We need a self-balancing towing unit for manual wheelchairs. Our users manage indoors but tire outside, and many have only one good hand. It runs on two wheels ahead of the chair, pulls it along, and is driven, steered and slowed with one hand. With the towing gear off, a companion of up to 80 kg should be able to stand on the powered base and ride it as an ordinary balance board. So whatever you add for towing must come off again and leave no holes. We'd build about 100 a year.

Chair and rider together are 100 kg. It has to pull them on paving and up 2.4 degrees (about 1 in 24), and do 10 km/h on the level. I'd also like 1 in 12 ramps, so tell me straight if that won't work. Count on 8 km per charge, a 36 V battery and 700 W of motors in total. Keep it under 15 kg and under 650 mm wide, with at least 25 mm of ground clearance. It gets used outdoors, with wet ground, grit and the odd shower.

It has to fit chairs as they are. Their front frame tubes are 19 to 30 mm thick, 300 to 410 mm apart between centres and raked 15 degrees, and we can get hold of them about 270 mm above the floor. The unit must be able to swing at least 50 degrees to either side of the chair. The rider's hand sits 580 to 600 mm above the floor, depending on the person, and may put 60 N on the control, fore and aft or sideways, without anything bending. Taking the unit off the chair mustn't need tools.

**Design reasoning**

## A light tug has only its own grip

The chair keeps its weight on its own castors. The slope asks 100 × 9.81 × sin 2.4° = 41 N, and I allow 21 N for rolling drag: 62 N in all. A unit of 12.9 kg presses 127 N on the road. Its tow frame rises 21 degrees from a hitch 150 mm high to the chair, so pulling takes about 32 N off the tyres. The unit's own weight on the slope adds 5 N, so the tyres need a friction of 67/95 = 0.71, about what rubber gives on dry paving. Braking presses the unit down instead, by 71 N, and a friction of 0.7 then holds 138 N.

So the tyres set the loads, and stronger motors would gain nothing. A 1 in 12 ramp needs 81 + 21 = 102 N, which is out of reach. Lifting the castors onto the unit would add grip, but it would put the chair's weight on a base that must tilt freely to obey the hand.

## A low hitch spares the hand

The rider holds the base against the pull. About the tyres' contact, the hand gives 62 × 150/(577 − 150) = 22 N at a grip 577 mm high, and 48 N in braking. A hitch 285 mm high would need 61 N just to pull.

With the hand's share added, braking puts 186 N level into the tow frame, or 199 N along it and 100 N at each chair tube. One rod to one tube would be simpler, but with tubes 410 mm apart it would turn the chair with 84 × 0.205 = 17 N m. Two rods in a V pull straight.

## One grip, two halves

A rigid base steered by a switch on the grip would need wires up the stem, and a standing companion could not steer it with the feet. I split the base at the waist instead. Each half senses its own pitch and drives its own wheel, and both turn on a steel tube with a stop at 12 degrees of twist.

The handle is a joystick. Pushing it pitches both halves. Leaning it rocks a crossbar on a fore-and-aft pivot, and two links, 218 mm to each side, twist the halves opposite ways. The links act 96 mm ahead of the axle, and the pivot slopes 12 degrees, so full twist takes 6 × 96/(218 × cos 12°) = 2.7 degrees of lean, about 23 mm at the grip. Braking loads each link with 12.7 N m/(2 × 0.096 m) = 66 N. A sideways push of 60 N gives 60 × 494/(436 × cos 12°) = 70 N at the lowest grip, by which time a wheel has begun to lift.

## Towing gear that leaves no holes

A split aluminium band with PTFE liners runs on the necks of both shells and carries pivot and hitch. Each link ends on a bracket strapped round its half, a printed nylon core between 5 mm steel cheeks. Screwing the brackets to the shells would be stiffer, but would leave holes.

The base runs only when light gates under its foot pads see a rider. The straps therefore also hold the pads down through their 3 mm stroke. Cinched to 150 N they should hold 180 N at a link, an estimate still to be tested.

## A hitch that lets the base pitch

Pitch is the throttle, so the hitch must not bind. A GE8 spherical bearing sits in a 6 mm S355 plate. Its ring is bonded, because a press fit could pinch the ball. Rubber buffers stop the pitch at 11 degrees. They reach 33 mm out from the ball, and the plate's disc, 35 mm in radius, covers them at any swing. A 24 mm washer over the 16 mm bearing seat keeps the plate captive. Under the hitch, a steel bar 50 mm long and 4 mm thick lies across the saddle, and the plate comes down on its ends at 10 degrees of roll.

Each rod turns about its front screw and is locked by a second one in a slot. From 20 to 31 degrees of splay, that fits tubes 298 to 414 mm apart. The chair clamps have a 35 mm bore and take a rubber sleeve to suit each tube. Ball-lock pins release the rods.

## Wheels without gears

The slope asks 67 × 0.092/2 = 3.1 N m per wheel and braking 6.3 N m. A bought frameless motor gives 8 N m rated and 15 peak at the wheel, so I leave out gears, whose backlash would sit inside the balancing loop. At 400 rpm the 184 mm tyres run 13.9 km/h.

A 6903 and a 6002 bearing carry each hub. The air gap is 0.6 mm, so the hub's magnet and bearing seats are turned in one chucking. Electric braking is the only braking. If power fails while towing, relays must drop out and short the windings. That only slows the chair, and how well has to be tested; its own parking brakes must hold it on a slope. Under a standing companion the windings must stay open, as sudden braking could throw him.

## The stem

An upright stem would end 81 mm ahead of the axle. Leaning it back 44 degrees brings the grip 302 mm behind the axle, to the rider. Two 7075 tubes telescope in three steps, for grip heights of 577, 595 and 613 mm. Fully out, 60 N square to the stem stresses the inner tube at its socket with 60 × 485/233 = 125 MPa. The 12 mm pivot screw, of alloy steel, sees 60 × 614/170 = 217 MPa where it enters its seat.

## Processes for 100 a year

- **Chassis:** investment cast in A356-T6, because 3 mm walls, ribs and bosses would be slow to mill from solid. Only seats, holes, threads and the slot of the twist stop are machined.
- **Shells:** moulded in flame-rated PC-ABS, 2.5 mm thick with 0.8 degrees of draft. One top shell serves both halves, turned round. Moulds are a heavy commitment at this volume, which I accept for a tough, repeatable skin.
- **Small nylon parts:** powder printed, with no tools.
- **Plates:** laser-cut.
- **Tyres:** moulded to order for the 131 mm rim, because the common 170 mm size would carry the base too low.
- **Crossbar, stem tubes and tow rods:** sawn from tube.
- **Pivot and hitch parts:** milled or turned.

## Leads, assembly and service

The battery (36 V, 158 Wh) fills one half and the main board the other. Leads between them pass through the 23 mm bore of the pivot tube, where twisting barely moves them. Motor leads leave through the hollow axles.

The castings are joined first, then come pads, top shells, wheels and sensors. The harness is threaded while both bays are empty, and the battery is plugged in last. Bottom shells, brackets, band, tow frame and handle follow. For service, the straps and the band come off first, then eight screws open each bottom shell. A snap button frees the stem.

## Check against the brief

**Pull and speed.** 100 kg up 2.4 degrees isn't shown even on dry paving: it takes a friction of 0.71, with nothing to spare, so the real grip must be tried before release. Ballast up to the 15 kg limit would bring the need down to (62 + 6)/(147 − 32) = 0.59. On wet paving, where the tyres grip less, the slope is missed. Wet paving, at about 0.5, which has to be measured, needs ((62 + 7)/0.5 + 32)/9.81 = 17.3 kg. That breaks the 15 kg limit and raises the braking loads 17.3/12.9 = 1.34 times: will the buyer allow it, or keep to dry slopes? The 1 in 12 ramp is missed: even at a friction of 0.7 it needs ((102 + 19)/0.7 + 52)/9.81 = 23 kg, so the buyer must choose between ramp and weight. 10 km/h is met, with 13.9 at rated speed, and so are 36 V and 2 × 350 = 700 W.

**Range.** To be tested. 21 N of drag is 5.8 Wh/km, so at half efficiency the 143 Wh of a charge to 4.1 V a cell give about 12 km on the level.

**Size and mass.** Width is met at 588 mm over the hubs. Clearance is met at 92 − 52 − 1.5 = 38.5 mm under the straps, and about 33 mm at 11 degrees of pitch. With full twist on top, one half tilts 17 degrees and keeps about 29 mm, or 26 mm once the tyres' 2.5 mm grooves are worn away. Tyres of 170 mm would leave only about 22 mm there, so they measure 184 mm. Mass is met by estimate at 12.9 kg, to be weighed.

**Chair.** Spacing is met. A 25 mm tube is covered, and other diameters need their own sleeve. The clamps sit 275 mm above the floor and turn on their pins to suit the 15 degree rake. With 10 degrees of roll allowed for, the tow rods clear the fenders up to 55 degrees of swing each way; on the widest chairs, 50 degrees of swing leaves room for 9 of roll, so a rod meets the fender before the side stop acts. That bar must grow from 50 to about 56 mm, to end the roll at 9. Swing is met so far, but the room between the wheels and the chair's footrests is to be tested. Removal without tools is met; the clamps stay on the chair.

**Hand.** Height is met in 18 mm steps, at most 9 mm from any hand. For 60 N, the stem and pivot screw hold on paper: 3 × 125 = 375 MPa, even if a button hole lay at the most stressed place, against about 500 for 7075-T6, and 217 against about 900; the whole handle is to be tested.

**Companion.** With the feet on the middle of the pads, 80 kg bends the waist with 392 × 0.101 = 40 N m, which is 23 MPa in the pivot tube. The axles see more at their clamps, 392 × 31/297 = 41 MPa. Their C45 steel yields above 300, so both carry him standing still. Riding is to be tested. The towing gear leaves no holes.

**Weather.** To be tested. The shells are not sealed; the boards are varnished and the belly drains.

**Weak spots.**
- The seated rider has no cut-off within reach, and the strapped pads always report a rider. The only stop is to pull the grip back. A magnetic key on the shell, tied to the rider, must when pulled off first cut the motor current and then drop those relays.
- 60 N sideways at the grip gives 35 N m against 127 × 0.26 = 33 N m of weight, so it lifts a wheel. In a pull up the slope only 95 × 0.26 = 25 N m hold it down, and 43 N will do. The bar under the hitch ends the roll at 10 degrees, and from there the chair helps to hold the unit upright. The further the unit has swung to the side, the less the chair can hold; whether the longer bar's 9 degrees are right has to be tested.
- The sliding stem leaves about 1 mm of shake each way at the grip, and a little more when fully out.

**Next.** The model that follows lacks relays and key; all three points hold up its release.
1. Design the relays and the key: what current the shorted windings drive, and how the unit tells towing from riding.
2. Test tyre grip, relays, key and the longer side stop on a slope.
3. Get the buyer's answer on wet slopes and the ramp.

design.py (build123d, millimetres) builds the pieces and their assembly, and ends with product, the parts list, where each made piece names the folder of its shop programs. Its other words: bodies: what moves as one, the first standing still; joins: how the copies of a body hold; joints: a tree, each at 0 in the pose drawn; stops: copies that meet at the end of a range; loops: pins that close a linkage; rolls: how it runs on the floor; cables: drawn only; order: each copy with the way it comes from, and how far; show: about six seconds of the product at work; along: threaded on before the wire is fixed; yearly: how many are made in a year; spec: the ratings, loads, sizes and flows of such a product; drives: what moves each axis; balances: it walks, flies, swims or balances; tolerances: datums, sizes and fits that matter, by piece. Part 1 of 4:

FILE: design.py
"""Self-balancing wheelchair towing unit: a two-wheel balance board, a joystick handle and a V of tow rods.

The axle lies along x and the board drives toward -y, so the rider's left is +x. The pieces of a board half are built
about the middle of the axle, for the left half; the right half takes the same pieces, turned half round.
"""

import functools
import math
from bisect import bisect
from itertools import accumulate

from build123d import *


# ---------------------------------------------------------------- wheels (z of a wheel piece is its distance from the waist)
TYRE_R, TYRE_W, TRACK_HALF, TYRE_SIPES = 92, 44, 260, 48
RIM_R, RIM_FLANGE_R, RIM_FROM, RIM_TO = 65.5, 67.5, 240, 280
HUB_CONE_R, HUB_CONE_Z, HUB_FACE_R, HUB_FACE_Z = 61, 282.5, 47, 294
HUB_POCKETS, HUB_POCKET_DEPTH, HUB_WELL_R, HUB_STAR = 5, 1.5, 12, (5, 13, 2.4)  # star: radius of its middle, reach and width of its arms
HUB_BORE_R, HUB_FLOOR_Z, HUB_RELIEF_R = 58, 281, 55
COVER_OUT_Z, COVER_RIM_Z, COVER_IN_Z, COVER_BOLT_R, COVER_BOLTS = 234.5, 236, 243, 61.5, 6
COVER_RECESS = (19, 54, 3)  # radii and depth of the room for the Hall board's solder tails
INNER_BEARING, OUTER_BEARING = (17, 30, 7), (15, 32, 9)  # 6903 and 6002: bore, outside, width
STATOR_R, STATOR_BORE_R, STATOR_YOKE_R, STATOR_FROM, STATOR_TO, TEETH = 51, 32, 36.5, 249.5, 275.5, 27
END_TURN, AIR_GAP, MAGNET_T, MAGNET_OVERHANG, MAGNETS = 4, 0.6, 2.8, 2, 30
AXLE_D, AXLE_FROM, AXLE_FLAT, AXLE_FLAT_TO, AXLE_COLLAR_D = 16, 192, 6, 230, 20
AXLE_BORE_D, AXLE_BORE_TO, AXLE_SLOT_W, AXLE_SLOT = 9, 256, 8, (250, 258)  # way of the motor lead
SPIDER_FROM, SPIDER_TO, SPIDER_BORE, SPIDER_HOLES, SPIDER_HOLE_D, SPIDER_HOLE_R = 265, 277, 18, 5, 13, 21
HALL_R, HALL_SPAN, HALL_T, HALL_SLOTS = (25, 51.5), 98, 1.0, 3  # the sensors lie three slots, 120 electrical degrees, apart
HALL_BODY, HALL_SENSOR_R, HALL_LEAD_PITCH, HALL_HOLE_D = (1.5, 4, 3), 50.1, 1.27, 0.75  # flat TO-92 in a notch of the stack
WAVE_GAP = 1  # 0.85 to 1.4 at the limits of hub, cover, axle and bearings; the wave washer is 1.8 high when free

# ---------------------------------------------------------------- shells
# x, half width, top, bottom, fullness above and below (2 is an ellipse)
SKIN = [(2, 31, 31, -31, 2, 2), (14, 31, 31, -31, 2, 2), (30, 35, 32, -33, 2.1, 2.1), (50, 46, 32, -38, 2.5, 2.3), (70, 61, 30, -44, 3.3, 2.5),
        (90, 76, 28, -49, 4.5, 2.7), (110, 87, 27, -52, 5.5, 2.9), (130, 92, 27, -52, 6, 2.9), (150, 92, 27, -52, 6, 2.9), (245, 92, 27, -52, 6, 2.9)]
WALL, SEAM_Z, SHELL_END, DRAFT = 2.5, 0.1, 233, 0.8  # the shells part at the height of the axle
FENDER_R, FENDER_OUT, FENDER_LIP_R, FENDER_CORNERS = 100, 287.5, 86, (13, 20)
ARCH_LEAN = 5  # the legs of the fender's arch lean, for the mould's halves to shut on
PAD_FROM, PAD_TO, PAD_HALF, PAD_CORNERS, PAD_TOP, PAD_T, PAD_FLANGE = 98, 220, 66, (42, 10), 30, 3, 4
PAD_GROOVES, PAD_GROOVE_FAN, PAD_GROOVE_W, PAD_FAN_X = 9, 4.5, 3, 55
PAD_CROSS_GROOVES = [(102 + 12 * k, ribs) for k, ribs in enumerate((4, 4, 6, 6))]  # radius about the fan's middle, and the ribs that it cuts
PAD_STROKE, PAD_PLAY = 3, 0.8  # the pad floats between the chassis and a rim of the shell
LAMP_X, LAMP_Z, LAMP_W, LAMP_H, LED_PITCH = 171, -18, 64, 14, 14.5
LAMP_SEAT_Y, LAMP_FLANGE, LAMP_BOARD = 84, 1.5, (72, 17, 1.6)
DISPLAY_SEAM = (19, 43, 23, 0.8, 0.4)  # the half-round outline of the display: from x, its length and half width, width and depth of the groove
SIGNAL_X, SIGNAL_D, SIGNAL_SEAT_Z = 34, 12, 27.5  # indicator lens
SIGNAL_BOARD, SIGNAL_BOARD_Z, SIGNAL_HOLES = (30, 18, 1.0), 23, [(-12, 0), (12, 0)]
SOUND_HOLES, SOUND_HOLE_D = [(149 + 5 * i, 21.5 + 5 * j) for i in (-1, 0, 1) for j in (-1, 0, 1)], 2  # under the buzzer
DRAIN_HOLES, DRAIN_D = [(135, 0), (198, 0)], 3  # at the lowest line of the belly
BUTTON_X, SOCKET_X, PORT_Z, PORT_D = 157, 135, -18, 12  # in the rear wall

# ---------------------------------------------------------------- chassis and what it carries
FLOOR_TOP, FLOOR_UNDER, CAST_WALL, RIM_Z = 18, 14.5, 3, -2
PAD_FOOT = FLOOR_TOP + PAD_STROKE
TRAY = [(49, 35), (100, 74.5), (128, 85), (229, 85)]
COLLAR_R, COLLAR_TO, BARREL_R, BARREL_TO = 28.4, 11.5, 18.5, 53  # the necks of the shells bear on the collar
NECK_RIB_Y, NECK_RIB_T, NECK_RIB_Z = 23.5, 3.5, -14
PIVOT_D, PIVOT_BORE, PIVOT_HALF, PIVOT_PLAY, WASHER_T, WASHER_D = 30, 23, 59, 0.06, 1, 38
GREASE_POCKET = (18, 36, 0.3)  # from, to and depth of the waist of each journal, which holds its grease
TUBE_ROWS, WRAP = (-3.5, 3), (20, 17, 112)  # heights of the two rows of leads in the tube; their spiral wrap
RING_GROOVE_D, RING_GROOVE_W, RING_T = 28.6, 1.6, 1.5  # DIN 471 for a 30 mm shaft
STOP_R, STOP_ANGLE, STOP_PIN, TWIST = 22.5, 50, (6, 20), 12
SEAT_HALF, SEAT_Z, AXLE_PLATE_T = 23, -5, 8
AXLE_BOLTS = [(x, y) for x in (200.5, 220.5) for y in (-14.5, 14.5)]
TRIGGERS, TOWER_R, TOWER_BORE_R, TOWER_Z, DOME_BOLT_R = [(200, -47), (200, 47)], 17.5, 10.5, 0, 14
DOME_FLANGE_R, DOME_FLANGE_T, DOME_SQUEEZE, DOME_PRELOAD, FLAG_D, DOME_RING_T, STUD_TIP, GATE_BEAM = 11.8, 1.5, 0.3, 0.5, 3.5, 3.5, 1, 8.2
BOTTOM_SCREWS = [(x, s * y) for x, y in ((30, 26), (64, 42), (118, 77.5), (218, 80)) for s in (-1, 1)]
TOP_SCREWS = [(x, s * y) for x, y in ((64, 29), (147, 78), (200, 78)) for s in (-1, 1)]
BAY_SCREWS = [(x, s * 76.5) for x in (132, 162) for s in (-1, 1)]
CARRIER_SCREWS = [(x, s * 68) for x in (183, 217) for s in (-1, 1)]
BOSS_R, CUP_R, POST_R, POST_Z, CUP_Z, BAY_Z, BAY_RIBS, BAY_RIB_Z, FOOT_T = 4.5, 6.5, 3.5, 8, 5, 6, (81, 170), 8, 3
NECK_BOSS_TOP = 9
BATTERY_X, BATTERY, BATTERY_HEAD, BATTERY_CORNER = 83, (85, 132, 53), (17, 90, 34), 10.5  # 10S2P pack, its cells 68 long with strip and sleeve; the head holds its protection board
CAGE_X, CAGE_T, FOAM_T, FOAM_GAP = (126, 168), 2.2, 2, 1.4
XT60, XT60_SUNK, BULLET = (16, 16, 8), 7, (5.5, 18)  # battery plug, its depth in the pack's socket; a mated 3.5 mm phase connector
BULLET_TAIL, BULLET_NECK, PHASE_HOLE_D, PHASE_PAD_D = (2.5, 2.8), 3.6, 2.7, 4.8  # its tail is soldered in a plated hole, with a fillet on both sides
CARRIER_X, CARRIER_Z, CARRIER_T = (178.5, 226), -25, 2
SENSOR_X, SENSOR_Z, SENSOR_BOARD = 202, -28, (46, 116, 1.6)
SENSOR_HOLES = [(x, y) for x in (-18, 18) for y in (-32, 32)]
MAIN_X, MAIN_BOARD, MAIN_CORNER = 121, (94, 122, 1.6), (26, 23)
MAIN_HOLES = [(x, y) for x in (-42, 42) for y in (-25, 25)]
MAIN_PLUGS = {"battery": (-38, 0), "left hall": (-27, -17), "left sensor": (-27, 17), "right hall": (41, -13), "right sensor": (41, 13), "charge": (14, 22.5), "button": (29, 22.5)}
BATTERY_PITCH, PHASE_Y, SENSOR_PLUGS, HALL_PLUG, SIGNAL_PLUG = 7.2, 45, {"main": (-6, 0), "lamp": (-6, 22), "indicator": (-6, -22)}, (28, 0), (5.5, 6)
FET_X, FET_TAB_Y, FET_LEAD_Y, FET_T, FET_TAB_T, HEAT_PAD_T, HEAT_PLATE_T = [107 + 11 * k for k in range(6)], 66.5, 50, 4.5, 1.3, 0.5, 3
HEAT_PLATE_Z = BAY_Z - HEAT_PLATE_T
FET_Z = HEAT_PLATE_Z - HEAT_PAD_T
MAIN_Z = FET_Z - FET_T

# ---------------------------------------------------------------- pad brackets
STRAP_X, STRAP_W, STRAP_T = 169, 25, 1.5
OUTER_STRAP_X, OUTER_STRAP_W = 202, 20  # under the link; cinched to 150 N the straps hold 180 N; the tyres' grip limits a link to 66 N braking and 70 N steering
CHEEK_X, CHEEK_T, CHEEK_HALF, CHEEK_LEG, CHEEK_TOP, CHEEK_UNDER, CHEEK_FOOT = (194.5, 224), 5, 104, 10, 52, 38, -1
CHEEK_BOLTS = [(-55, 44), (55, 44)]
PRESSURE_PAD_T, TONGUE_HALF, TONGUE_T = 6, 62, 4.5
# Foot pad, plate and domes are drawn released, and the pressure pad one stroke into them; the straps push them down onto the chassis
SOLE_Z = PAD_TOP - PAD_STROKE + PRESSURE_PAD_T

# ---------------------------------------------------------------- handle (t runs up the stem from the middle of the crossbar)
BAR_Y, BAR_Z, LEAN, BAR, BAR_WALL, BAR_HALF = -81, 180, 44, 20, 2, 224
BAR_END_T, PLUG_L, LUG_DROP, LUG_R = 7, 22, 22, 6  # plug and lug
LINK_L, LINK_T, LINK_EYE_R, LINK_X, LINK_BALL = 28, 4, 10, 218, (5, 14, 6, 4, 10)  # GE5: bore, outside, width, ring width, sphere
BOSS_BASE, BOSS_TOP, BOSS_H, BOSS_T, BOSS_BOLT_X = 76, 28, 20, 24, 17
STEM_D, STEM_WALL, INNER_D, INNER_WALL, BUTTON_D = 19, 1.6, 15.875, 1.6, 6
STEM_BORE, STEM_REAMED, BUTTON_HOLE = 16, 115, 6.05  # reamed where the inner stem and its buttons lie, which leaves 1 mm of shake at the grip
SOCKET_TO, INNER_FROM, INNER_TO, OUTER_FROM, OUTER_TO = 117, 30, 340, 228, 480
BUTTON_T, HEIGHT_HOLES = (52, 320), [320 - 25 * k for k in range(3)]
COLLAR_L, NECK_D, NECK_L, FERRULE_L, GRIP_T, GRIP_TURN = 26, 14, 18, 10, 552, 33
SOCKET_PIN_T, COLLAR_PIN_T, GRIP_PIN_T = 18, OUTER_TO - 10, GRIP_T - 4  # cross dowels through boss, outer stem and grip
GRIP_ROWS = [(-42, 14, -2), (-36, 23, -1), (-20, 26, 0), (0, 27, 0), (25, 26, 1), (55, 24, 0), (76, 24, -3), (84, 15, -5)]  # place, diameter, rise

# ---------------------------------------------------------------- waist band, steering pivot and hitch
BAND_W, BAND_R, BAND_BORE_R, BAND_SPLIT, BAND_EAR, BAND_BOLT_R = 24, 36, 33, 50, (46, 9), 41
LINER_PLAY, LINER_FLANGE = 0.15, (34.5, 2)  # on the necks and beside the rib; radius and width of its flanges
LINER_PIN, LINER_GAP = (2, 6), 2.6  # a dowel in each joint of the liner keeps its halves from turning, and they have room to grow
STEER_Z, STEER_SLOPE, STEER_D, STEER_L, BUSH = 153, 12, 12, 50, (14, 15)
STEER_WASHER, STEER_PLAY, NOSE_H = (18, 12.1, 1), 0.1, 20  # thrust washer, end play a side, and the saddle's nose
BLOCK_FROM, BLOCK_L, BLOCK_W, BLOCK_FLANGE = -17, 31, 22, (46, 6)  # its depth and flange
HITCH_WASHER = (24, 8.4, 2)  # ISO 7093, wider than the bearing's seat: the tow frame cannot lift off
HITCH_Y, HITCH_SEAT, HITCH_SPACER, HITCH_BALL = 16, 50, 4, (8, 16, 8, 5, 13)  # GE8
PITCH_STOP, BUFFER_FROM, BUFFER_L, BUFFER_T = 11, 20, 13, 4
ROLL_STOP, SIDE_STOP = 10, (13, 4)  # width and thickness of the bar under the hitch

# ---------------------------------------------------------------- tow frame (y runs back toward the chair, x across it)
YAW, RISE, ROD_SPLAY = 49, 20, 23.5
SPLAY_RANGE = (20, 31)  # each rod is set about its front screw, for chair tubes 300 to 410 apart, and locked by the rear one in its slot
APEX_T, APEX_R, APEX_TAIL, APEX_SHOULDER_D = 6, 35, 49, 14  # the apex plate lies level; the bearing's ring stands on a shoulder
TIP_AT, TIP_SCREWS, TIP_FOOT_D, TIP_NOSE, TIP_FOOT_TO, SPIGOT_L = (16, 21), 18, 18, 8, 27, 40  # foot, screws and spigot of a rod's tip
TIP_D, TIP_L, ROD_D, ROD_WALL, ROD_REACH, ROD_SOCKET = 14, 44, 16, 1.5, 331, 13
END_W, END_H, END_PIN = 20, 22, (8, 25)  # end block; its pin lies so far out from and behind the mouth of the rod's bore
END_SHOULDER_D = 13.5  # a GE8 in the end block takes up the setting of the rod
PIN_HEAD, LEVER_AT, LEVER, LEVER_ANGLES = (16, 29), 24, (6, 60), (-10, 70)
PIN_D, PIN_REACH, PIN_NOSE, PIN_BALLS = 8, 25, 8, (9.5, 2.5)  # ball-lock pin: grip length, tip, and its balls' span and size
CHAIR_TUBE_D, CHAIR_TUBE_Y, CHAIR_RAKE, CHAIR_TUBE_SPAN = 25, 38, 15, (-85, 45)  # wheelchair tubes of 19 to 30 take a sleeve with their own bore
SLEEVE_D, SLEEVE_L, SLEEVE_SLIT = 38, 45, 1.5
CLAMP_BORE, SLEEVE_SQUEEZE = 35, 0.5  # yoke and cap close metal to metal, which squeezes the sleeve by a tenth, to 2 MPa
YOKE_H, YOKE_HALF, YOKE_T, CAP_T, CAP_EAR_T, YOKE_BOLT_X, EAR_W, EAR_PLAY = 24, 27.5, 11, 22, 14, 22.5, 16.6, 0.2

# ---------------------------------------------------------------- standard threads, screws and fits
BEARING_GRIP, EYE_GRIP, PIN_GRIP, FOOT_GRIP = 0.02, 0.03, 0.02, 0.04  # interference of ball bearings, spherical bearings, m6 dowels and the stem's foot in their seats
CROSS_PIN, TIP_WASHER = (4, 20), (12, 6.4, 1.6)  # ISO 2338 and ISO 7089
BOND_LINE = 0.05  # a side, in bonded seats
HITCH_PLAY = 0.03  # the hitch bearing's ring is bonded in its seat with retaining compound, so that the ball, on which the board pitches, stays free
PITCH = {3: 0.5, 4: 0.7, 5: 0.8, 6: 1, 8: 1.25, 10: 1.5}
TAP_DRILL = {3: 2.5, 4: 3.3, 5: 4.2, 6: 5, 8: 6.8, 10: 8.5}
CLEAR = {3: 3.4, 4: 4.5, 5: 5.5, 6: 6.6, 8: 9}
CAP_HEAD = {4: (7, 3), 5: (8.5, 4), 6: (10, 5), 8: (13, 6)}  # head diameter, key
PAN_HEAD = {2.2: (4.2, 1.8), 2.9: (5.5, 2.4), 3: (5.6, 2.4), 3.5: (6.6, 2.9), 4: (8, 3.1)}  # head diameter, height


def sin(degrees):
    return math.sin(math.radians(degrees))


def cos(degrees):
    return math.cos(math.radians(degrees))


LEANING = math.tan(math.radians(DRAFT))


def polar(radius, degrees):
    return radius * cos(degrees), radius * sin(degrees)


# ---------------------------------------------------------------- frames
AXLE = Pos(0, 0, TYRE_R)
LEFT, RIGHT = AXLE, AXLE * Rot(0, 0, 180)
SIDES = (LEFT, RIGHT)
OUTWARD, FLIP = Rot(0, 90, 0), Rot(180, 0, 0)
HANDLE = Pos(0, BAR_Y, BAR_Z) * Rot(-LEAN, 0, 0)
STEER = Pos(0, BAR_Y, STEER_Z) * Rot(-STEER_SLOPE, 0, 0)
LINK_Y, LINK_TOP = BAR_Y - LUG_DROP * sin(LEAN), BAR_Z - LUG_DROP * cos(LEAN)
LINK_FOOT = LINK_TOP - LINK_L
SADDLE_FACE, SHOULDER_END = BLOCK_FROM + BLOCK_L + STEER_WASHER[2] + STEER_PLAY, BLOCK_FROM - STEER_PLAY + STEER_L
HITCH_Z = TYRE_R + HITCH_SEAT + HITCH_SPACER + HITCH_BALL[2] / 2
TOW = Pos(0, HITCH_Y, HITCH_Z) * Rot(0, 0, YAW)
APEX_TOP = HITCH_BALL[3] / 2
APEX_UNDER = APEX_TOP - APEX_T
FEET = [TOW * Pos(s * TIP_AT[0], TIP_AT[1], APEX_TOP) * Rot(0, 0, -s * ROD_SPLAY) for s in (1, -1)]
RODS = [foot * Rot(RISE, 0, 0) for foot in FEET]
# the end blocks lie in the plane of both rods: its slope, the rods' splay in it, and its roll against a rod's tip
VEE_RISE, END_SPLAY = math.degrees(math.atan2(sin(RISE), cos(RISE) * cos(ROD_SPLAY))), math.degrees(math.asin(cos(RISE) * sin(ROD_SPLAY)))
END_ROLL = math.degrees(math.atan2(sin(RISE) * sin(ROD_SPLAY), cos(ROD_SPLAY)))
ENDS = [Pos((rod * Pos(0, ROD_REACH, 0)).position) * Rot(0, 0, YAW) * Rot(VEE_RISE, 0, 0) * Rot(0, 90 - 90 * s, 0) for rod, s in zip(RODS, (1, -1))]
END_FACE = END_PIN[0] + END_W / 2
EYES = [end * Pos(END_FACE - HITCH_BALL[3] / 2, END_PIN[1], 0) * OUTWARD for end in ENDS]
PINS = [eye * Pos(0, 0, HITCH_BALL[2] / 2 + EAR_PLAY + EAR_W) for eye in EYES]
CLAMPS = [Pos((pin * Pos(0, 0, -EAR_W / 2)).position) * Rot(0, 0, YAW) * Rot(-CHAIR_RAKE, 0, 0) for pin in PINS]


# ================================================================ sketches and cutters that many pieces use
def outline(points):
    """A closed outline through (x, y) or (x, y, corner radius), facing +z."""
    with BuildSketch() as sketch:
        turn = sum(a[0] * b[1] - a[1] * b[0] for a, b in zip(points, [*points[1:], points[0]]))
        Polygon(*[p[:2] for p in (points if turn > 0 else points[::-1])], align=None)
        for p in points:
            if len(p) > 2:
                fillet(sketch.vertices().sort_by_distance((*p[:2], 0))[0], p[2])
    return sketch.sketch


def both_sides(points, axis="x"):
    """Half an outline and its mirror image about the x or the y axis."""
    return [*points, *[(p[0], -p[1], *p[2:]) if axis == "x" else (-p[0], *p[1:]) for p in points[::-1]]]


def facing(point, normal):
    """A place on a face: z points out of the material."""
    return Plane(origin=point, z_dir=normal).location


def drill_depth(size, depth):
    """Full-diameter depth of the core hole under a blind thread."""
    return depth + 2.5 * PITCH[size]


def drilled(diameter, depth):
    """A blind hole from the origin toward -z, with the drill's point."""
    with BuildPart() as hole:
        r = diameter / 2
        revolve(Plane.XZ * outline([(0, 1), (r, 1), (r, -depth), (0, -depth - 0.6 * r)]), Axis.Z)
    return hole.part


def tapped(size, depth):
    """A blind thread from the origin toward -z, with its core hole."""
    with BuildPart() as hole:
        add(drilled(TAP_DRILL[size], drill_depth(size, depth)))
        with BuildSketch(Plane.XY.offset(1)):
            Circle(size / 2)
        extrude(amount=-depth - 1)
    return hole.part


def cross_hole(diameter, z, turn=0):
    """A hole right across a piece that lies along z: along x, turned about z."""
    return Pos(0, 0, z) * Rot(0, 0, turn) * OUTWARD * Solid.make_cylinder(diameter / 2, 60, Plane.XY.offset(-30))


def lathe(points):
    """The half section of a round piece about z, from (radius, z) points."""
    return Plane.XZ * outline(points)


def tube(outside, bore, length, start=0):
    with BuildPart() as piece:
        with BuildSketch(Plane.XY.offset(start)):
            Circle(outside / 2)
            Circle(bore / 2, mode=Mode.SUBTRACT)
        extrude(amount=length)
    return piece.part


def slab(x, y, z):
    """A block between pairs of coordinates."""
    return Solid.make_box(abs(x[1] - x[0]), abs(y[1] - y[0]), abs(z[1] - z[0]), Plane((min(x), min(y), min(z))))


def skin_section(x, half, top, bottom, above, below, steps=32):
    """The outline of the body across x: two superellipses that meet at the height of the axle, with draft where the sides are flat."""
    edges, draft = [], 1.5 * LEANING * min(1, above - 2)
    for high, power in ((top, above), (bottom, below)):
        turns = [k * math.pi / 400 for k in range(401)]
        fine = [Vector(x, half * math.copysign(abs(math.cos(t)) ** (2 / power), math.cos(t)), high * math.sin(t) ** (2 / power) if 0 < k < 400 else 0) for k, t in enumerate(turns)]
        fine = [Vector(x, p.Y * (1 - draft * abs(p.Z) / half), p.Z) for p in fine]
        run = [0, *accumulate((b - a).length for a, b in zip(fine, fine[1:]))]
        spots = [(bisect(run, s := run[-1] * k / steps) - 1, s) for k in range(1, steps)]
        points = [fine[0], *(fine[i] + (fine[i + 1] - fine[i]) * ((s - run[i]) / (run[i + 1] - run[i])) for i, s in spots), fine[-1]]
        ways = [Vector(0, -draft, way * math.copysign(1, high)) * run[-1] / steps for way in (1, -1)]
        edges.append(Edge.make_spline(points, ways, parameters=list(range(steps + 1)), scale=False))
    return Wire(edges)


def deck_section(x, wall=0.0):
    """The section of the straight part of the body, taken in by wall."""
    _, half, top, bottom, above, below = SKIN[-1]
    return Face(skin_section(x, half - wall, top - wall, bottom + wall, above, below))


@functools.cache
def skin(wall=0.0, count=34):
    """The body of a board half as one loft through SKIN; with wall, the room inside it."""
    rates = [[(v - u) / (b[0] - a[0]) for u, v in zip(a, b)] for a, b in zip(SKIN, SKIN[1:])]
    slopes = [rates[0], *([2 * p * q / (p + q) if p * q > 0 else 0 for p, q in zip(a, b)] for a, b in zip(rates, rates[1:])), rates[-1]]
    first, last, sections = SKIN[0][0] - 0.5 - bool(wall), SKIN[-1][0] + wall, []
    for i in range(count):
        x = first + (last - first) * (i / (count - 1)) ** 1.5
        k = min(max(bisect([r[0] for r in SKIN], x) - 1, 0), len(SKIN) - 2)
        h = SKIN[k + 1][0] - SKIN[k][0]
        t = (x - SKIN[k][0]) / h
        ends = list(zip(SKIN[k], SKIN[k + 1], slopes[k], slopes[k + 1]))
        row = [(1 + 2 * t) * (1 - t) ** 2 * a + t * (1 - t) ** 2 * h * p + t * t * (3 - 2 * t) * b + t * t * (t - 1) * h * q for a, b, p, q in ends]
        lean = [6 * t * (1 - t) * (b - a) / h + (1 - t) * (1 - 3 * t) * p + t * (3 * t - 2) * q for a, b, p, q in ends]
        sections.append(skin_section(x, *(row[j] - math.copysign(wall * math.hypot(1, lean[j]), row[j]) for j in (1, 2, 3)), *row[4:]))
    return Solid.make_loft(sections)


def between(inner, outer, start=-1):
    """The room between two planes across x that lean together by the draft, away from the seam."""
    high = FENDER_R + 5
    half = [(inner, start), (outer, start), (outer - LEANING * (high - start), high), (inner + LEANING * (high - start), high)]
    with BuildPart() as room:
        extrude(Plane.XZ * outline(half), amount=high, both=True)
    return room.part


def pad_outline(grow=0.0):
    return outline(both_sides([(PAD_FROM - grow, PAD_HALF + grow, PAD_CORNERS[0] + grow), (PAD_TO + grow, PAD_HALF + grow, PAD_CORNERS[1] + grow)]))


# ================================================================ standard parts
def cap_screw(size, length):
    """ISO 4762."""
    head, key = CAP_HEAD[size]
    with BuildPart() as screw:
        revolve(lathe([(0, -length), (size / 2 - 0.5, -length), (size / 2, 0.5 - length), (size / 2, 0), (head / 2, 0), (head / 2, 0.9 * size), (head / 2 - 0.1 * size, size), (0, size)]), Axis.Z)
        with BuildSketch(Plane.XY.offset(size)):
            RegularPolygon(key / 2, 6, major_radius=False)
        extrude(amount=-0.55 * size, mode=Mode.SUBTRACT)
    return screw.part


def pan_screw(size, length, pointed=False):
    """ISO 7045, or with a point a screw for plastics."""
    head, high = PAN_HEAD[size]
    tip = [(0.1 * size, -length), (size / 2, 0.8 * size - length)] if pointed else [(0.38 * size, -length), (size / 2, 0.12 * size - length)]
    with BuildPart() as screw:
        revolve(lathe([(0, -length), *tip, (size / 2, 0), (head / 2, 0), (head / 2, high, 0.5 * high), (0, high)]), Axis.Z)
        with BuildSketch(Plane.XY.offset(high)):
            Rectangle(0.9 * size, 0.22 * size)
            Rectangle(0.22 * size, 0.9 * size)
        extrude(amount=-0.6 * high, mode=Mode.SUBTRACT)
    return screw.part


def countersunk_screw(size, length):
    """ISO 10642."""
    with BuildPart() as screw:
        revolve(lathe([(0, -length), (size / 2 - 0.4, -length), (size / 2, 0.4 - length), (size / 2, -0.62 * size), (1.12 * size, 0), (0, 0)]), Axis.Z)
        with BuildSketch():
            RegularPolygon(0.31 * size, 6, major_radius=False)
        extrude(amount=-0.44 * size, mode=Mode.SUBTRACT)
    return screw.part


def dowel(diameter, length):
    """ISO 2338."""
    with BuildPart() as pin:
        Cylinder(diameter / 2, length, align=(Align.CENTER, Align.CENTER, Align.MIN))
        chamfer(pin.edges().filter_by(GeomType.CIRCLE), diameter / 10)
    return pin.part


def bearing_ring(sizes, outer):
    """One ring of a sealed ball bearing; the outer one carries balls and seals."""
    bore, outside, width = sizes
    split = bore + 0.32 * (outside - bore)
    with BuildPart() as ring:
        add(tube(outside, split + 0.2, width) if outer else tube(split, bore, width))
        if outer:
            chamfer(ring.edges().filter_by(GeomType.CIRCLE).group_by(SortBy.RADIUS)[-1], 0.3)
    return ring.part


def spherical_ring(sizes, outer):
    """The ball or the outer ring of a spherical plain bearing, ISO 12240, about its middle."""
    bore, outside, width, ring_width, sphere = sizes
    with BuildPart() as ring:
        if outer:
            Cylinder(outside / 2, ring_width)
            chamfer(ring.edges().filter_by(GeomType.CIRCLE), 0.3)
            Sphere(sphere / 2 + 0.02, mode=Mode.SUBTRACT)
        else:
            Cylinder(outside / 2, width)
            Sphere(sphere / 2, mode=Mode.INTERSECT)
            Cylinder(bore / 2, width, mode=Mode.SUBTRACT)
    return ring.part


# ================================================================ shells (front is -1 for the left half, 1 for the right)
def fender(wall):
    """The fender as a solid; with wall, the room for the wheel."""
    inner, top, outer = SHELL_END - WALL + wall, FENDER_R - wall, FENDER_OUT - wall
    with BuildPart() as solid:
        section = outline([(inner - 0.1, 0), (inner - 0.1, top, FENDER_CORNERS[0] - wall), (outer + 0.1, top, FENDER_CORNERS[1] - wall), (outer + 0.1, 0)])
        revolve(Rot(-20, 0, 0) * section, Axis.X, 220)
        add(between(inner, outer), mode=Mode.INTERSECT)
    return solid.part


def fender_arch(start, length):
    """The opening in the fender's lip."""
    knee, foot = polar(FENDER_LIP_R, ARCH_LEAN), (FENDER_LIP_R + 5 * sin(ARCH_LEAN)) / cos(ARCH_LEAN)
    with BuildPart() as arch:
        with BuildSketch(Plane.YZ.offset(start)):
            with BuildLine():
                Polyline(knee, (foot, -5), (-foot, -5), (-knee[0], knee[1]))
                ThreePointArc((-knee[0], knee[1]), (0, FENDER_LIP_R), knee)
            make_face()
        extrude(amount=length, dir=(1, 0, 0))
    return arch.part


def pegs(places, radius, z, length, draft=DRAFT):
    """Round bosses or core pins that widen by their draft from the height z."""
    with BuildPart() as peg:
        revolve(lathe([(0, z), (radius, z), (radius + abs(length) * math.tan(math.radians(draft)), z + length), (0, z + length)]), Axis.Z)
    return [Pos(x, y, 0) * peg.part for x, y in places]


def pad_opening(grow=0.0):
    with BuildPart() as opening:
        extrude(Plane.XY.offset(FLOOR_TOP + 1) * pad_outline(PAD_PLAY + grow), amount=18, taper=-DRAFT)
    return opening.part


def display_seam():
    start, length, half, width, depth = DISPLAY_SEAM
    with BuildPart() as seam:
        with BuildSketch(Plane.XY.offset(10)):
            for inset, mode in ((0, Mode.ADD), (width, Mode.SUBTRACT)):
                add(outline(both_sides([(start + inset, half - inset, 3 - inset), (start + length - inset, half - inset, half - 1 - inset)])), mode=mode)
        extrude(amount=30)
        add(skin(depth), mode=Mode.SUBTRACT)
    return seam.part


def make_top_shell():
    """Deck and fender; both halves take the same."""
    with BuildPart() as shell:
        add(skin())
        add(between(SKIN[0][0], SHELL_END + WALL), mode=Mode.INTERSECT)
        add(fender(0))
        add(skin(WALL) & between(0, SHELL_END - WALL), mode=Mode.SUBTRACT)
        add(fender(WALL), mode=Mode.SUBTRACT)
        add(slab((0, 300), (-110, 110), (-60, SEAM_Z)), mode=Mode.SUBTRACT)
        add(fender_arch(FENDER_OUT - TYRE_W / 2, TYRE_W), mode=Mode.SUBTRACT)
        # rim that stops the pad's flange, screw posts, and the seats of the indicator
        signal_posts, signal_z = [(SIGNAL_X + x, y) for x, y in SIGNAL_HOLES], SIGNAL_BOARD_Z + SIGNAL_BOARD[2]
        with BuildPart(mode=Mode.PRIVATE) as inside:
            extrude(Plane.XY.offset(PAD_FOOT + 2) * pad_outline(PAD_PLAY + 2), amount=9, taper=-DRAFT)
            add([*pegs(TOP_SCREWS, POST_R, POST_Z, 26), *pegs(signal_posts, 2.3, signal_z, 10), *pegs([(SIGNAL_X, 0)], SIGNAL_D / 2 + 1.6, SIGNAL_SEAT_Z, 6)])
            add(pegs(TOP_SCREWS, 1.5, POST_Z, 26, -0.55), mode=Mode.SUBTRACT)
            add(skin(WALL / 2), mode=Mode.INTERSECT)
        add(inside.part)
        add([pad_opening(), display_seam()], mode=Mode.SUBTRACT)
        add([*pegs(signal_posts, 0.92, signal_z, 6.1, -0.55), *pegs([(SIGNAL_X, 0)], SIGNAL_D / 2 + 0.2, SIGNAL_SEAT_Z, 8)], mode=Mode.SUBTRACT)
        with Locations((SHELL_END, 0, 0)):
            Cylinder(AXLE_D / 2 + 1, 10, rotation=(0, 90, 0), mode=Mode.SUBTRACT)
    return shell.part


def lamp_outline(front, y, grow):
    with BuildSketch(Plane.XZ.offset(-front * y)) as sketch:
        with Locations((LAMP_X, LAMP_Z)):
            RectangleRounded(LAMP_W + 2 * grow, LAMP_H + 2 * grow, 6 + grow)
    return sketch.sketch


def lamp_window(front, length=15):
    with BuildPart() as window:
        extrude(lamp_outline(front, LAMP_SEAT_Y - 1, 0.3), amount=length, dir=(0, front, 0))
    return window.part


def port_place(x):
    """On the rear wall of the right half; z points out."""
    wall = deck_section(x).outer_wire()
    at = wall.closest_points((x, -SKIN[-1][1], PORT_Z))[0]
    return facing(at, Vector(x, -SKIN[-1][1], PORT_Z) - at)


def bottom_moulding(front):
    with BuildPart() as shell:
        add(skin())
        add(FLIP * between(SKIN[0][0], SHELL_END, SEAM_Z), mode=Mode.INTERSECT)
        add(skin(WALL) & FLIP * between(0, SHELL_END - WALL), mode=Mode.SUBTRACT)
        with BuildPart(mode=Mode.PRIVATE) as wells:
            add(pegs(BOTTOM_SCREWS, BOSS_R + 1.7, RIM_Z, -55))
            add(skin(WALL / 2), mode=Mode.INTERSECT)
        add(wells.part)
        add([*pegs(BOTTOM_SCREWS, BOSS_R - 0.2, RIM_Z - FOOT_T, -55), *pegs(BOTTOM_SCREWS, CLEAR[4] / 2, RIM_Z, -FOOT_T), lamp_window(front)], mode=Mode.SUBTRACT)
        with Locations(*[(x, y, SKIN[-1][3]) for x, y in DRAIN_HOLES]):
            Cylinder(DRAIN_D / 2, 4 * WALL, mode=Mode.SUBTRACT)
        with Locations((SHELL_END, 0, 0)):
            Cylinder(AXLE_D / 2 + 1, 10, rotation=(0, 90, 0), mode=Mode.SUBTRACT)
    return shell.part


def make_bottom_shell_left():
    return bottom_moulding(-1)


def make_bottom_shell_right():
    """Drilled for button, charge socket and buzzer."""
    with BuildPart() as shell:
        add(bottom_moulding(1))
        with Locations(port_place(BUTTON_X), port_place(SOCKET_X)):
            Cylinder(PORT_D / 2 + 0.15, 4 * WALL, mode=Mode.SUBTRACT)
        with Locations(*SOUND_HOLES):
            Hole(SOUND_HOLE_D / 2)
    return shell.part


def make_lamp_lens():
    """Flush with the front of the bottom shell, its flange against the inside; the LEDs stand in its hollow back."""
    back = LAMP_SEAT_Y - LAMP_FLANGE
    with BuildPart(mode=Mode.PRIVATE) as flange:
        extrude(lamp_outline(-1, back, 1.5), amount=12, dir=(0, -1, 0))
        extrude(deck_section(LAMP_X, WALL + 0.05), amount=LAMP_W, both=True, mode=Mode.INTERSECT)
    with BuildPart() as lens:
        extrude(lamp_outline(-1, back, 0), amount=12, dir=(0, -1, 0))
        extrude(deck_section(LAMP_X), amount=LAMP_W, both=True, mode=Mode.INTERSECT)
        add(flange.part)
        extrude(lamp_outline(-1, back, -1.5), amount=3, dir=(0, -1, 0), mode=Mode.SUBTRACT)
    return lens.part


def make_indicator_lens():
    with BuildPart() as lens:
        with Locations((SIGNAL_X, 0, SIGNAL_SEAT_Z)):
            Cylinder(SIGNAL_D / 2, 8, align=(Align.CENTER, Align.CENTER, Align.MIN))
            add(skin().moved(Pos(-SIGNAL_X, 0, -SIGNAL_SEAT_Z)), mode=Mode.INTERSECT)
            Cylinder(SIGNAL_D / 2 + 1.5, 1.2, align=(Align.CENTER, Align.CENTER, Align.MAX))
    return lens.part


def pad_grooves():
    """The tread fans out from the waist toward the wheel; arcs cut its middle ribs into studs."""
    with BuildSketch(Plane.XY.offset(PAD_TOP - 1)) as sketch:
        for k in range(PAD_GROOVES):
            angle = (k - PAD_GROOVES // 2) * PAD_GROOVE_FAN
            with Locations(Pos(PAD_FAN_X, 0) * Rot(0, 0, angle) * Pos(104 / cos(angle), 0)):
                SlotOverall(104, PAD_GROOVE_W)
        for radius, ribs in PAD_CROSS_GROOVES:
            SlotArc(Edge.make_three_point_arc(*[Vector(PAD_FAN_X, 0) + Vector(polar(radius, s * ribs * PAD_GROOVE_FAN / 2)) for s in (-1, 0, 1)]), PAD_GROOVE_W - 0.5)
    return sketch.sketch


def make_foot_pad():
    with BuildPart() as pad:
        extrude(Plane.XY.offset(PAD_FOOT) * pad_outline(), amount=PAD_TOP - PAD_FOOT)
        fillet(pad.edges().group_by(Axis.Z)[-1], 2)
        extrude(Plane.XY.offset(PAD_FOOT) * pad_outline(PAD_FLANGE), amount=2)
        extrude(Plane.XY.offset(PAD_FOOT) * pad_outline(-PAD_T), amount=PAD_TOP - PAD_T - PAD_FOOT, mode=Mode.SUBTRACT)
        extrude(pad_grooves(), amount=2, mode=Mode.SUBTRACT)
    return pad.part


# ================================================================ motor wheel
def make_tyre():
    """Solid 184 mm tyre with three grooves and sipes; it is stretched over the rim."""
    half, seat = TYRE_W / 2, (RIM_TO - RIM_FROM) / 2
    side = [(RIM_R - 1.5, seat), (RIM_FLANGE_R + 0.5, seat), (RIM_FLANGE_R + 2, half), (TYRE_R - 2.5, half, 13), (TYRE_R, 4)]
    with BuildPart() as tyre:
        revolve(Pos(0, 0, TRACK_HALF) * lathe(both_sides(side)), Axis.Z)
        for z, depth in ((-9, 2.5), (0, 1.8), (9, 2.5)):
            add(tube(2 * TYRE_R + 2, 2 * (TYRE_R - depth), 2, TRACK_HALF + z - 1), mode=Mode.SUBTRACT)
        sipe = Plane.XZ * outline([(TYRE_R + 1, 11.5), (TYRE_R - 3.2, 11.5), (TYRE_R - 6.5, 17), (TYRE_R - 11, half + 1), (TYRE_R + 1, half + 1)])
        for way in (0, 180):
            with BuildPart(mode=Mode.PRIVATE) as cutter:
                extrude(Pos(0, 0, TRACK_HALF) * Rot(way, 0, 0) * sipe, amount=0.9, both=True)
                with Locations(Pos(0, 0, TRACK_HALF) * Rot(way, 0, 0) * Rot(0, 0, 180 / TYRE_SIPES)):
                    add(slab((TYRE_R - 1.6, TYRE_R + 1), (-0.7, 0.7), (0.5, 8.5)))
            with PolarLocations(0, TYRE_SIPES, start_angle=way / TYRE_SIPES):
                add(cutter.part, mode=Mode.SUBTRACT)
    return tyre.part


def hub_outside():
    return [(HUB_FACE_R, HUB_FACE_Z), (HUB_CONE_R, HUB_CONE_Z), (RIM_FLANGE_R - 0.5, HUB_CONE_Z), (RIM_FLANGE_R, HUB_CONE_Z - 0.5), (RIM_FLANGE_R, RIM_TO)]


def hub_inside():
    """From the mouth to the floor: seat of the magnet ring, then of the outer bearing."""
    seat, end, ring_end = (OUTER_BEARING[1] - BEARING_GRIP) / 2, HUB_FLOOR_Z + OUTER_BEARING[2], STATOR_TO + MAGNET_OVERHANG
    return [(HUB_BORE_R + 0.5, RIM_FROM), (HUB_BORE_R, RIM_FROM + 0.5), (HUB_BORE_R, ring_end), (HUB_RELIEF_R, ring_end), (HUB_RELIEF_R, HUB_FLOOR_Z),
            (seat + 0.5, HUB_FLOOR_Z), (seat, HUB_FLOOR_Z + 0.5), (seat, end), (OUTER_BEARING[1] / 2 - 3, end), (OUTER_BEARING[1] / 2 - 3, end + 0.8)]


def hub_pocket():
    """Five lobes that meet round a raised star."""
    middle, reach, arm = HUB_STAR
    with BuildSketch(mode=Mode.PRIVATE) as star:
        Circle(middle)
        with PolarLocations(reach / 2, HUB_POCKETS):
            SlotOverall(reach, arm)
        fillet([v for v in star.vertices() if abs(math.hypot(v.X, v.Y) - middle) < 0.01], 1.6)
    with BuildSketch() as sketch:
        with PolarLocations(0, HUB_POCKETS):
            add(outline(both_sides([(HUB_WELL_R / 2, 4.2), (HUB_FACE_R - 4, 15, 4)])))
        Circle(HUB_WELL_R)
        fillet([v for v in sketch.vertices() if abs(math.hypot(v.X, v.Y) - HUB_WELL_R) < 0.01], 1.6)
        add(star.sketch, mode=Mode.SUBTRACT)
    return sketch.sketch


def make_hub():
    inside = hub_inside()
    with BuildPart() as hub:
        revolve(lathe([(0, HUB_FACE_Z), *hub_outside(), (RIM_R, RIM_TO), (RIM_R, RIM_FROM + 0.5), (RIM_R - 0.5, RIM_FROM), *inside, (0, inside[-1][1])]), Axis.Z)
        extrude(Pos(0, 0, HUB_FACE_Z) * hub_pocket(), amount=-HUB_POCKET_DEPTH, mode=Mode.SUBTRACT)
        with Locations(*[facing((*p, RIM_FROM), (0, 0, -1)) for p in cover_bolts()]):
            add(tapped(4, 10), mode=Mode.SUBTRACT)
    return hub.part


def cover_bolts():
    return [polar(COVER_BOLT_R, 360 * k / COVER_BOLTS) for k in range(COVER_BOLTS)]


def cover_back():
    return [(22, COVER_OUT_Z), (HUB_RELIEF_R, COVER_RIM_Z), (RIM_FLANGE_R - 0.5, COVER_RIM_Z), (RIM_FLANGE_R, COVER_RIM_Z + 0.5)]


def cover_spigot():
    r = HUB_BORE_R - 0.05
    return [(r - 0.5, COVER_IN_Z), (r, COVER_IN_Z - 0.5), (r, RIM_FROM), (RIM_FLANGE_R, RIM_FROM)]


def cover_inside():
    seat, floor = (INNER_BEARING[1] - BEARING_GRIP) / 2, COVER_IN_Z - INNER_BEARING[2]
    return [(seat + 0.5, COVER_IN_Z), (seat, COVER_IN_Z - 0.5), (seat, floor), (INNER_BEARING[1] / 2 - 3, floor), (INNER_BEARING[1] / 2 - 3, COVER_OUT_Z)]


def make_motor_cover():
    with BuildPart() as cover:
        revolve(lathe([*cover_back(), *cover_spigot()[::-1], *cover_inside()]), Axis.Z)
        add(tube(2 * COVER_RECESS[1], 2 * COVER_RECESS[0], COVER_RECESS[2], COVER_IN_Z - COVER_RECESS[2]), mode=Mode.SUBTRACT)
        with Locations(*[facing((*p, COVER_RIM_Z), (0, 0, -1)) for p in cover_bolts()]):
            CounterSinkHole(CLEAR[4] / 2, 4.5, depth=RIM_FROM - COVER_RIM_Z, counter_sink_angle=90)
    return cover.part


# ================================================================ pad brackets
def cheek_outline():
    leg = CHEEK_HALF - CHEEK_LEG
    arch = both_sides([(CHEEK_HALF, CHEEK_FOOT, 2), (leg, CHEEK_FOOT, 2), (leg, CHEEK_UNDER - 14, 8), (leg - 22, CHEEK_UNDER, 8)], "y")
    return outline([*arch, (-CHEEK_HALF, CHEEK_TOP, 6), (64, CHEEK_TOP, 15), (CHEEK_HALF, 30, 12)])


def cheek_holes():
    return [*CHEEK_BOLTS, (LINK_Y, LINK_FOOT - TYRE_R)]


def cheek(hole):
    with BuildPart() as plate:
        extrude(cheek_outline(), amount=CHEEK_T)
        with Locations(*cheek_holes()):
            Hole(hole / 2)
    return plate.part


def make_inner_cheek():
    return cheek(CLEAR[5])


def make_outer_cheek():
    """Its three holes are tapped M5."""
    return cheek(5)


def core_back():
    """Half the outline that the outer strap lies on."""
    return [(CHEEK_HALF - 2, CHEEK_FOOT, 2), (CHEEK_HALF - 2, 25, 6), (64, CHEEK_TOP - 2, 8)]


def make_bracket_core():
    """Straddles the deck between the cheeks; its tongue lies under the strap and presses the pad."""
    side, sole, start = SKIN[-1][1] + 0.4, SOLE_Z, CHEEK_X[0] + CHEEK_T
    half = [(70, sole), (72, 28), (85, 25), (side, 19), (side, CHEEK_FOOT), *core_back()]
    with BuildPart() as core:
        extrude(Plane.YZ.offset(start) * outline(both_sides(half, "y")), amount=CHEEK_X[1] - start)
        extrude(Plane.YZ.offset(STRAP_X) * outline(both_sides([(TONGUE_HALF + 4, sole), (TONGUE_HALF + 4, sole + 2), (TONGUE_HALF, sole + TONGUE_T)], "y")), amount=start - STRAP_X)
        with BuildSketch(Plane.YZ.offset(start)):
            with Locations(*CHEEK_BOLTS):
                Circle(CLEAR[5] / 2)
            with Locations(*[(y, CHEEK_BOLTS[0][1] - 2) for y in (-32, 0, 32)]):
                SlotOverall(28, 8)
        extrude(amount=CHEEK_X[1] - start, mode=Mode.SUBTRACT)
    return core.part


def pressure_pad_outline():
    return outline(both_sides([(STRAP_X, TONGUE_HALF, 5), (PAD_TO - 4, TONGUE_HALF, 5)]))


def make_pressure_pad():
    with BuildPart() as pad:
        extrude(pressure_pad_outline(), amount=PRESSURE_PAD_T)
    return pad.part


def make_strap():
    """Hook-and-loop webbing, cinched round the shells and over the tongue of the bracket."""
    top = SOLE_Z + TONGUE_T
    with BuildPart() as strap:
        for out, mode in ((STRAP_T, Mode.ADD), (0, Mode.SUBTRACT)):
            extrude(deck_section(STRAP_X, -out - 0.02), amount=STRAP_W, dir=(1, 0, 0), mode=mode)
            over = both_sides([(80, 10), (87 + 0.55 * out, 21.7 + 0.85 * out), (TONGUE_HALF + 0.3 + 0.3 * out, top + out)], "y")
            extrude(Plane.YZ.offset(STRAP_X) * outline(over), amount=STRAP_W, mode=mode)
    return strap.part


def make_outer_strap():
    """Cinched round the shells and over the back of the bracket, between its cheeks."""
    over = outline(both_sides([(70, -30), (84, -30), *core_back()], "y"))
    faces = [offset(over, out) for out in (STRAP_T, 0.02)]
    with BuildPart() as strap:
        for face, out, mode in zip(faces, (STRAP_T, 0), (Mode.ADD, Mode.SUBTRACT)):
            extrude(deck_section(OUTER_STRAP_X, -out - 0.02), amount=OUTER_STRAP_W, dir=(1, 0, 0), mode=mode)
            extrude(Plane.YZ.offset(OUTER_STRAP_X) * face, amount=OUTER_STRAP_W, dir=(1, 0, 0), mode=mode)
    return strap.part


# ================================================================ handle
def make_crossbar():
    with BuildPart() as bar:
        with BuildSketch(Plane.YZ):
            RectangleRounded(BAR, BAR, 1)
            Rectangle(BAR - 2 * BAR_WALL, BAR - 2 * BAR_WALL, mode=Mode.SUBTRACT)
        extrude(amount=BAR_HALF, both=True)
        with Locations((-BOSS_BOLT_X, 0, 0), (BOSS_BOLT_X, 0, 0)):
            Cylinder(CLEAR[6] / 2, BAR, mode=Mode.SUBTRACT)
        with Locations(*[(s * (BAR_HALF - PLUG_L / 2), BAR / 2, 0) for s in (-1, 1)]):
            Cylinder(CLEAR[5] / 2, 3 * BAR_WALL, rotation=(90, 0, 0), mode=Mode.SUBTRACT)
    return bar.part


def bar_end_outline():
    return outline(both_sides([(-BAR / 2, BAR / 2, 1), (BAR / 2, BAR / 2, 1), (LUG_DROP + LUG_R, LUG_R - 0.5, LUG_R - 1)]))


def plug_outline():
    half = BAR / 2 - BAR_WALL - 0.15
    return outline(both_sides([(-half, half, 1.5), (half, half, 1.5)]))

def make_bar_end():
    """Closes the crossbar and carries the upper ball of a link on its lug."""
    with BuildPart() as end:
        extrude(bar_end_outline(), amount=BAR_END_T)
        extrude(plug_outline(), amount=-PLUG_L)
        with Locations((LUG_DROP, 0)):
            Hole(5 / 2)
        with Locations((0, 0, -PLUG_L / 2)):
            Cylinder(5 / 2, BAR, rotation=(90, 0, 0), mode=Mode.SUBTRACT)
    return end.part


def link_outline():
    with BuildSketch() as sketch:
        with Locations((0, 0), (LINK_L, 0)):
            Circle(LINK_EYE_R)
        with Locations((LINK_L / 2, 0)):
            Rectangle(LINK_L, LINK_EYE_R)
        fillet([v for v in sketch.vertices() if abs(abs(v.Y) - LINK_EYE_R / 2) < 0.01], 4)
    return sketch.sketch


def make_link():
    with BuildPart() as link:
        extrude(link_outline(), amount=LINK_T / 2, both=True)
        with Locations((0, 0), (LINK_L, 0)):
            Hole((LINK_BALL[1] - EYE_GRIP) / 2)
    return link.part


def boss_outline():
    return outline(both_sides([(BOSS_BASE / 2, 0), (BOSS_BASE / 2, 1.5), (BOSS_TOP / 2, BOSS_H, 4)], "y"))


def make_stem_boss():
    """The dowel's hole is reamed through boss and socket together, once the socket is pressed in."""
    with BuildPart() as boss:
        extrude(Plane.XZ * boss_outline(), amount=BOSS_T / 2, both=True)
        Hole(STEM_D / 2)
        add(cross_hole(4 - PIN_GRIP, SOCKET_PIN_T - BAR / 2, 90), mode=Mode.SUBTRACT)
        with Locations(*[facing((s * BOSS_BOLT_X, 0, 0), (0, 0, -1)) for s in (-1, 1)]):
            add(tapped(6, 10.5), mode=Mode.SUBTRACT)
    return boss.part


def button_holes(diameter, holes):
    """holes: (t, side), through one wall; side -1 is the front."""
    return [Solid.make_cylinder(BUTTON_HOLE / 2, diameter, Plane((0, 0, t), z_dir=(0, side, 0))) for t, side in holes]


SOCKET_HOLES, INNER_HOLES, OUTER_HOLES = [(BUTTON_T[0], -1)], list(zip(BUTTON_T, (-1, 1))), [(t, 1) for t in HEIGHT_HOLES]
SOCKET_FLOOR = INNER_FROM - 2


def stem_socket_outside():
    """From the foot, which is pressed into the boss."""
    foot, r, top = (STEM_D + FOOT_GRIP) / 2, STEM_D / 2, BAR / 2 + BOSS_H
    return [(foot - 0.5, BAR / 2), (foot, BAR / 2 + 0.5), (foot, top), (r, top + 1), (r, SOCKET_TO - 0.5), (r - 0.5, SOCKET_TO)]


def make_stem_socket():
    """Solid where it is pinned in the boss."""
    with BuildPart() as socket:
        revolve(lathe([(0, BAR / 2), *stem_socket_outside(), (0, SOCKET_TO)]), Axis.Z)
        with Locations((0, 0, SOCKET_TO)):
            add(drilled(STEM_BORE, SOCKET_TO - SOCKET_FLOOR), mode=Mode.SUBTRACT)
        add([*button_holes(STEM_D, SOCKET_HOLES), cross_hole(4 - PIN_GRIP, SOCKET_PIN_T, 90)], mode=Mode.SUBTRACT)
    return socket.part


def make_inner_stem():
    with BuildPart() as stem:
        add(tube(INNER_D, INNER_D - 2 * INNER_WALL, INNER_TO - INNER_FROM, INNER_FROM))
        add(button_holes(INNER_D, INNER_HOLES), mode=Mode.SUBTRACT)
    return stem.part


def make_outer_stem():
    with BuildPart() as stem:
        add(tube(STEM_D, STEM_D - 2 * STEM_WALL, OUTER_TO - OUTER_FROM, OUTER_FROM))
        with BuildSketch(Plane.XY.offset(OUTER_FROM)):
            Circle(STEM_BORE / 2)
        extrude(amount=STEM_REAMED, mode=Mode.SUBTRACT)
        add([*button_holes(STEM_D, OUTER_HOLES), cross_hole(4 + PIN_GRIP, COLLAR_PIN_T)], mode=Mode.SUBTRACT)
    return stem.part


def make_snap_button():
    """A button on a V of spring strip that bears on the far wall of the inner stem."""
    r = INNER_D / 2 - INNER_WALL - 0.5
    with BuildPart() as button:
        extrude(Plane.YZ * outline([(r, -4), (r, 4), (0.6, 34), (-0.6, 34), (-r, 4), (-r, 0), (0.6 - r, 0), (0.6 - r, 4), (0, 33), (r - 0.6, 4), (r - 0.6, -4)]), amount=2.4, both=True)
        revolve(Rot(-90, 0, 0) * lathe([(0, r), (2.2, r), (2.2, r + 0.6), (BUTTON_D / 2, r + 0.6), (BUTTON_D / 2, STEM_D / 2 + 2.5, 2), (0, STEM_D / 2 + 2.5)]), Axis.Y)
    return button.part


def stem_collar_outside():
    """From the top: the neck that carries the grip, the collar, and the spigot in the outer stem."""
    r, neck, spigot, top = STEM_D / 2 + 0.5, NECK_D / 2, STEM_D / 2 - STEM_WALL - 0.1, GRIP_T + 4 - OUTER_TO
    return [(neck - 0.5, top), (neck, top - 0.5), (neck, COLLAR_L), (r - 1.5, COLLAR_L - 1), (r, 8), (r, 0), (spigot, 0), (spigot, -19.5), (spigot - 0.5, -20)]


COLLAR_PINS = [(COLLAR_PIN_T, 0), (GRIP_PIN_T, GRIP_TURN)]


def make_stem_collar():
    outside = stem_collar_outside()
    with BuildPart() as collar:
        revolve(lathe([(0, outside[0][1]), *outside, (0, outside[-1][1])]), Axis.Z)
        add([cross_hole(4 - PIN_GRIP, t - OUTER_TO, turn) for t, turn in COLLAR_PINS], mode=Mode.SUBTRACT)
    return collar.part


FERRULE = (NECK_D + 4, NECK_D + 0.1, FERRULE_L)


def make_grip():
    """A cane's T handle, long end toward the rider."""
    foot = OUTER_TO + COLLAR_L + NECK_L + FERRULE_L - GRIP_T
    with BuildPart() as grip:
        for y, diameter, rise in GRIP_ROWS:
            with BuildSketch(Plane.XZ.offset(-y)):
                with Locations((0, rise)):
                    Ellipse(0.45 * diameter, 0.5 * diameter)
        loft()
        revolve(lathe([(0, foot), (FERRULE[0] / 2, foot), (FERRULE[0] / 2 + 1.5, -1), (0, -1)]), Axis.Z)
        with BuildSketch(Plane.XY.offset(foot)):
            Circle(NECK_D / 2 + 0.1)
        extrude(amount=4.5 - foot, mode=Mode.SUBTRACT)
        add(cross_hole(4.2, GRIP_PIN_T - GRIP_T), mode=Mode.SUBTRACT)
    return grip.part


# ================================================================ waist band and steering pivot (outlines in y and z)
def in_steer(y, z):
    """A point of the steering pivot's frame, about the axle."""
    p = (AXLE.inverse() * STEER * Pos(0, y, z)).position
    return p.Y, p.Z


def on_split(along, across):
    """A point measured along the band's split (toward the front) and across it (toward the saddle)."""
    return -along * cos(BAND_SPLIT) + across * sin(BAND_SPLIT), along * sin(BAND_SPLIT) + across * cos(BAND_SPLIT)
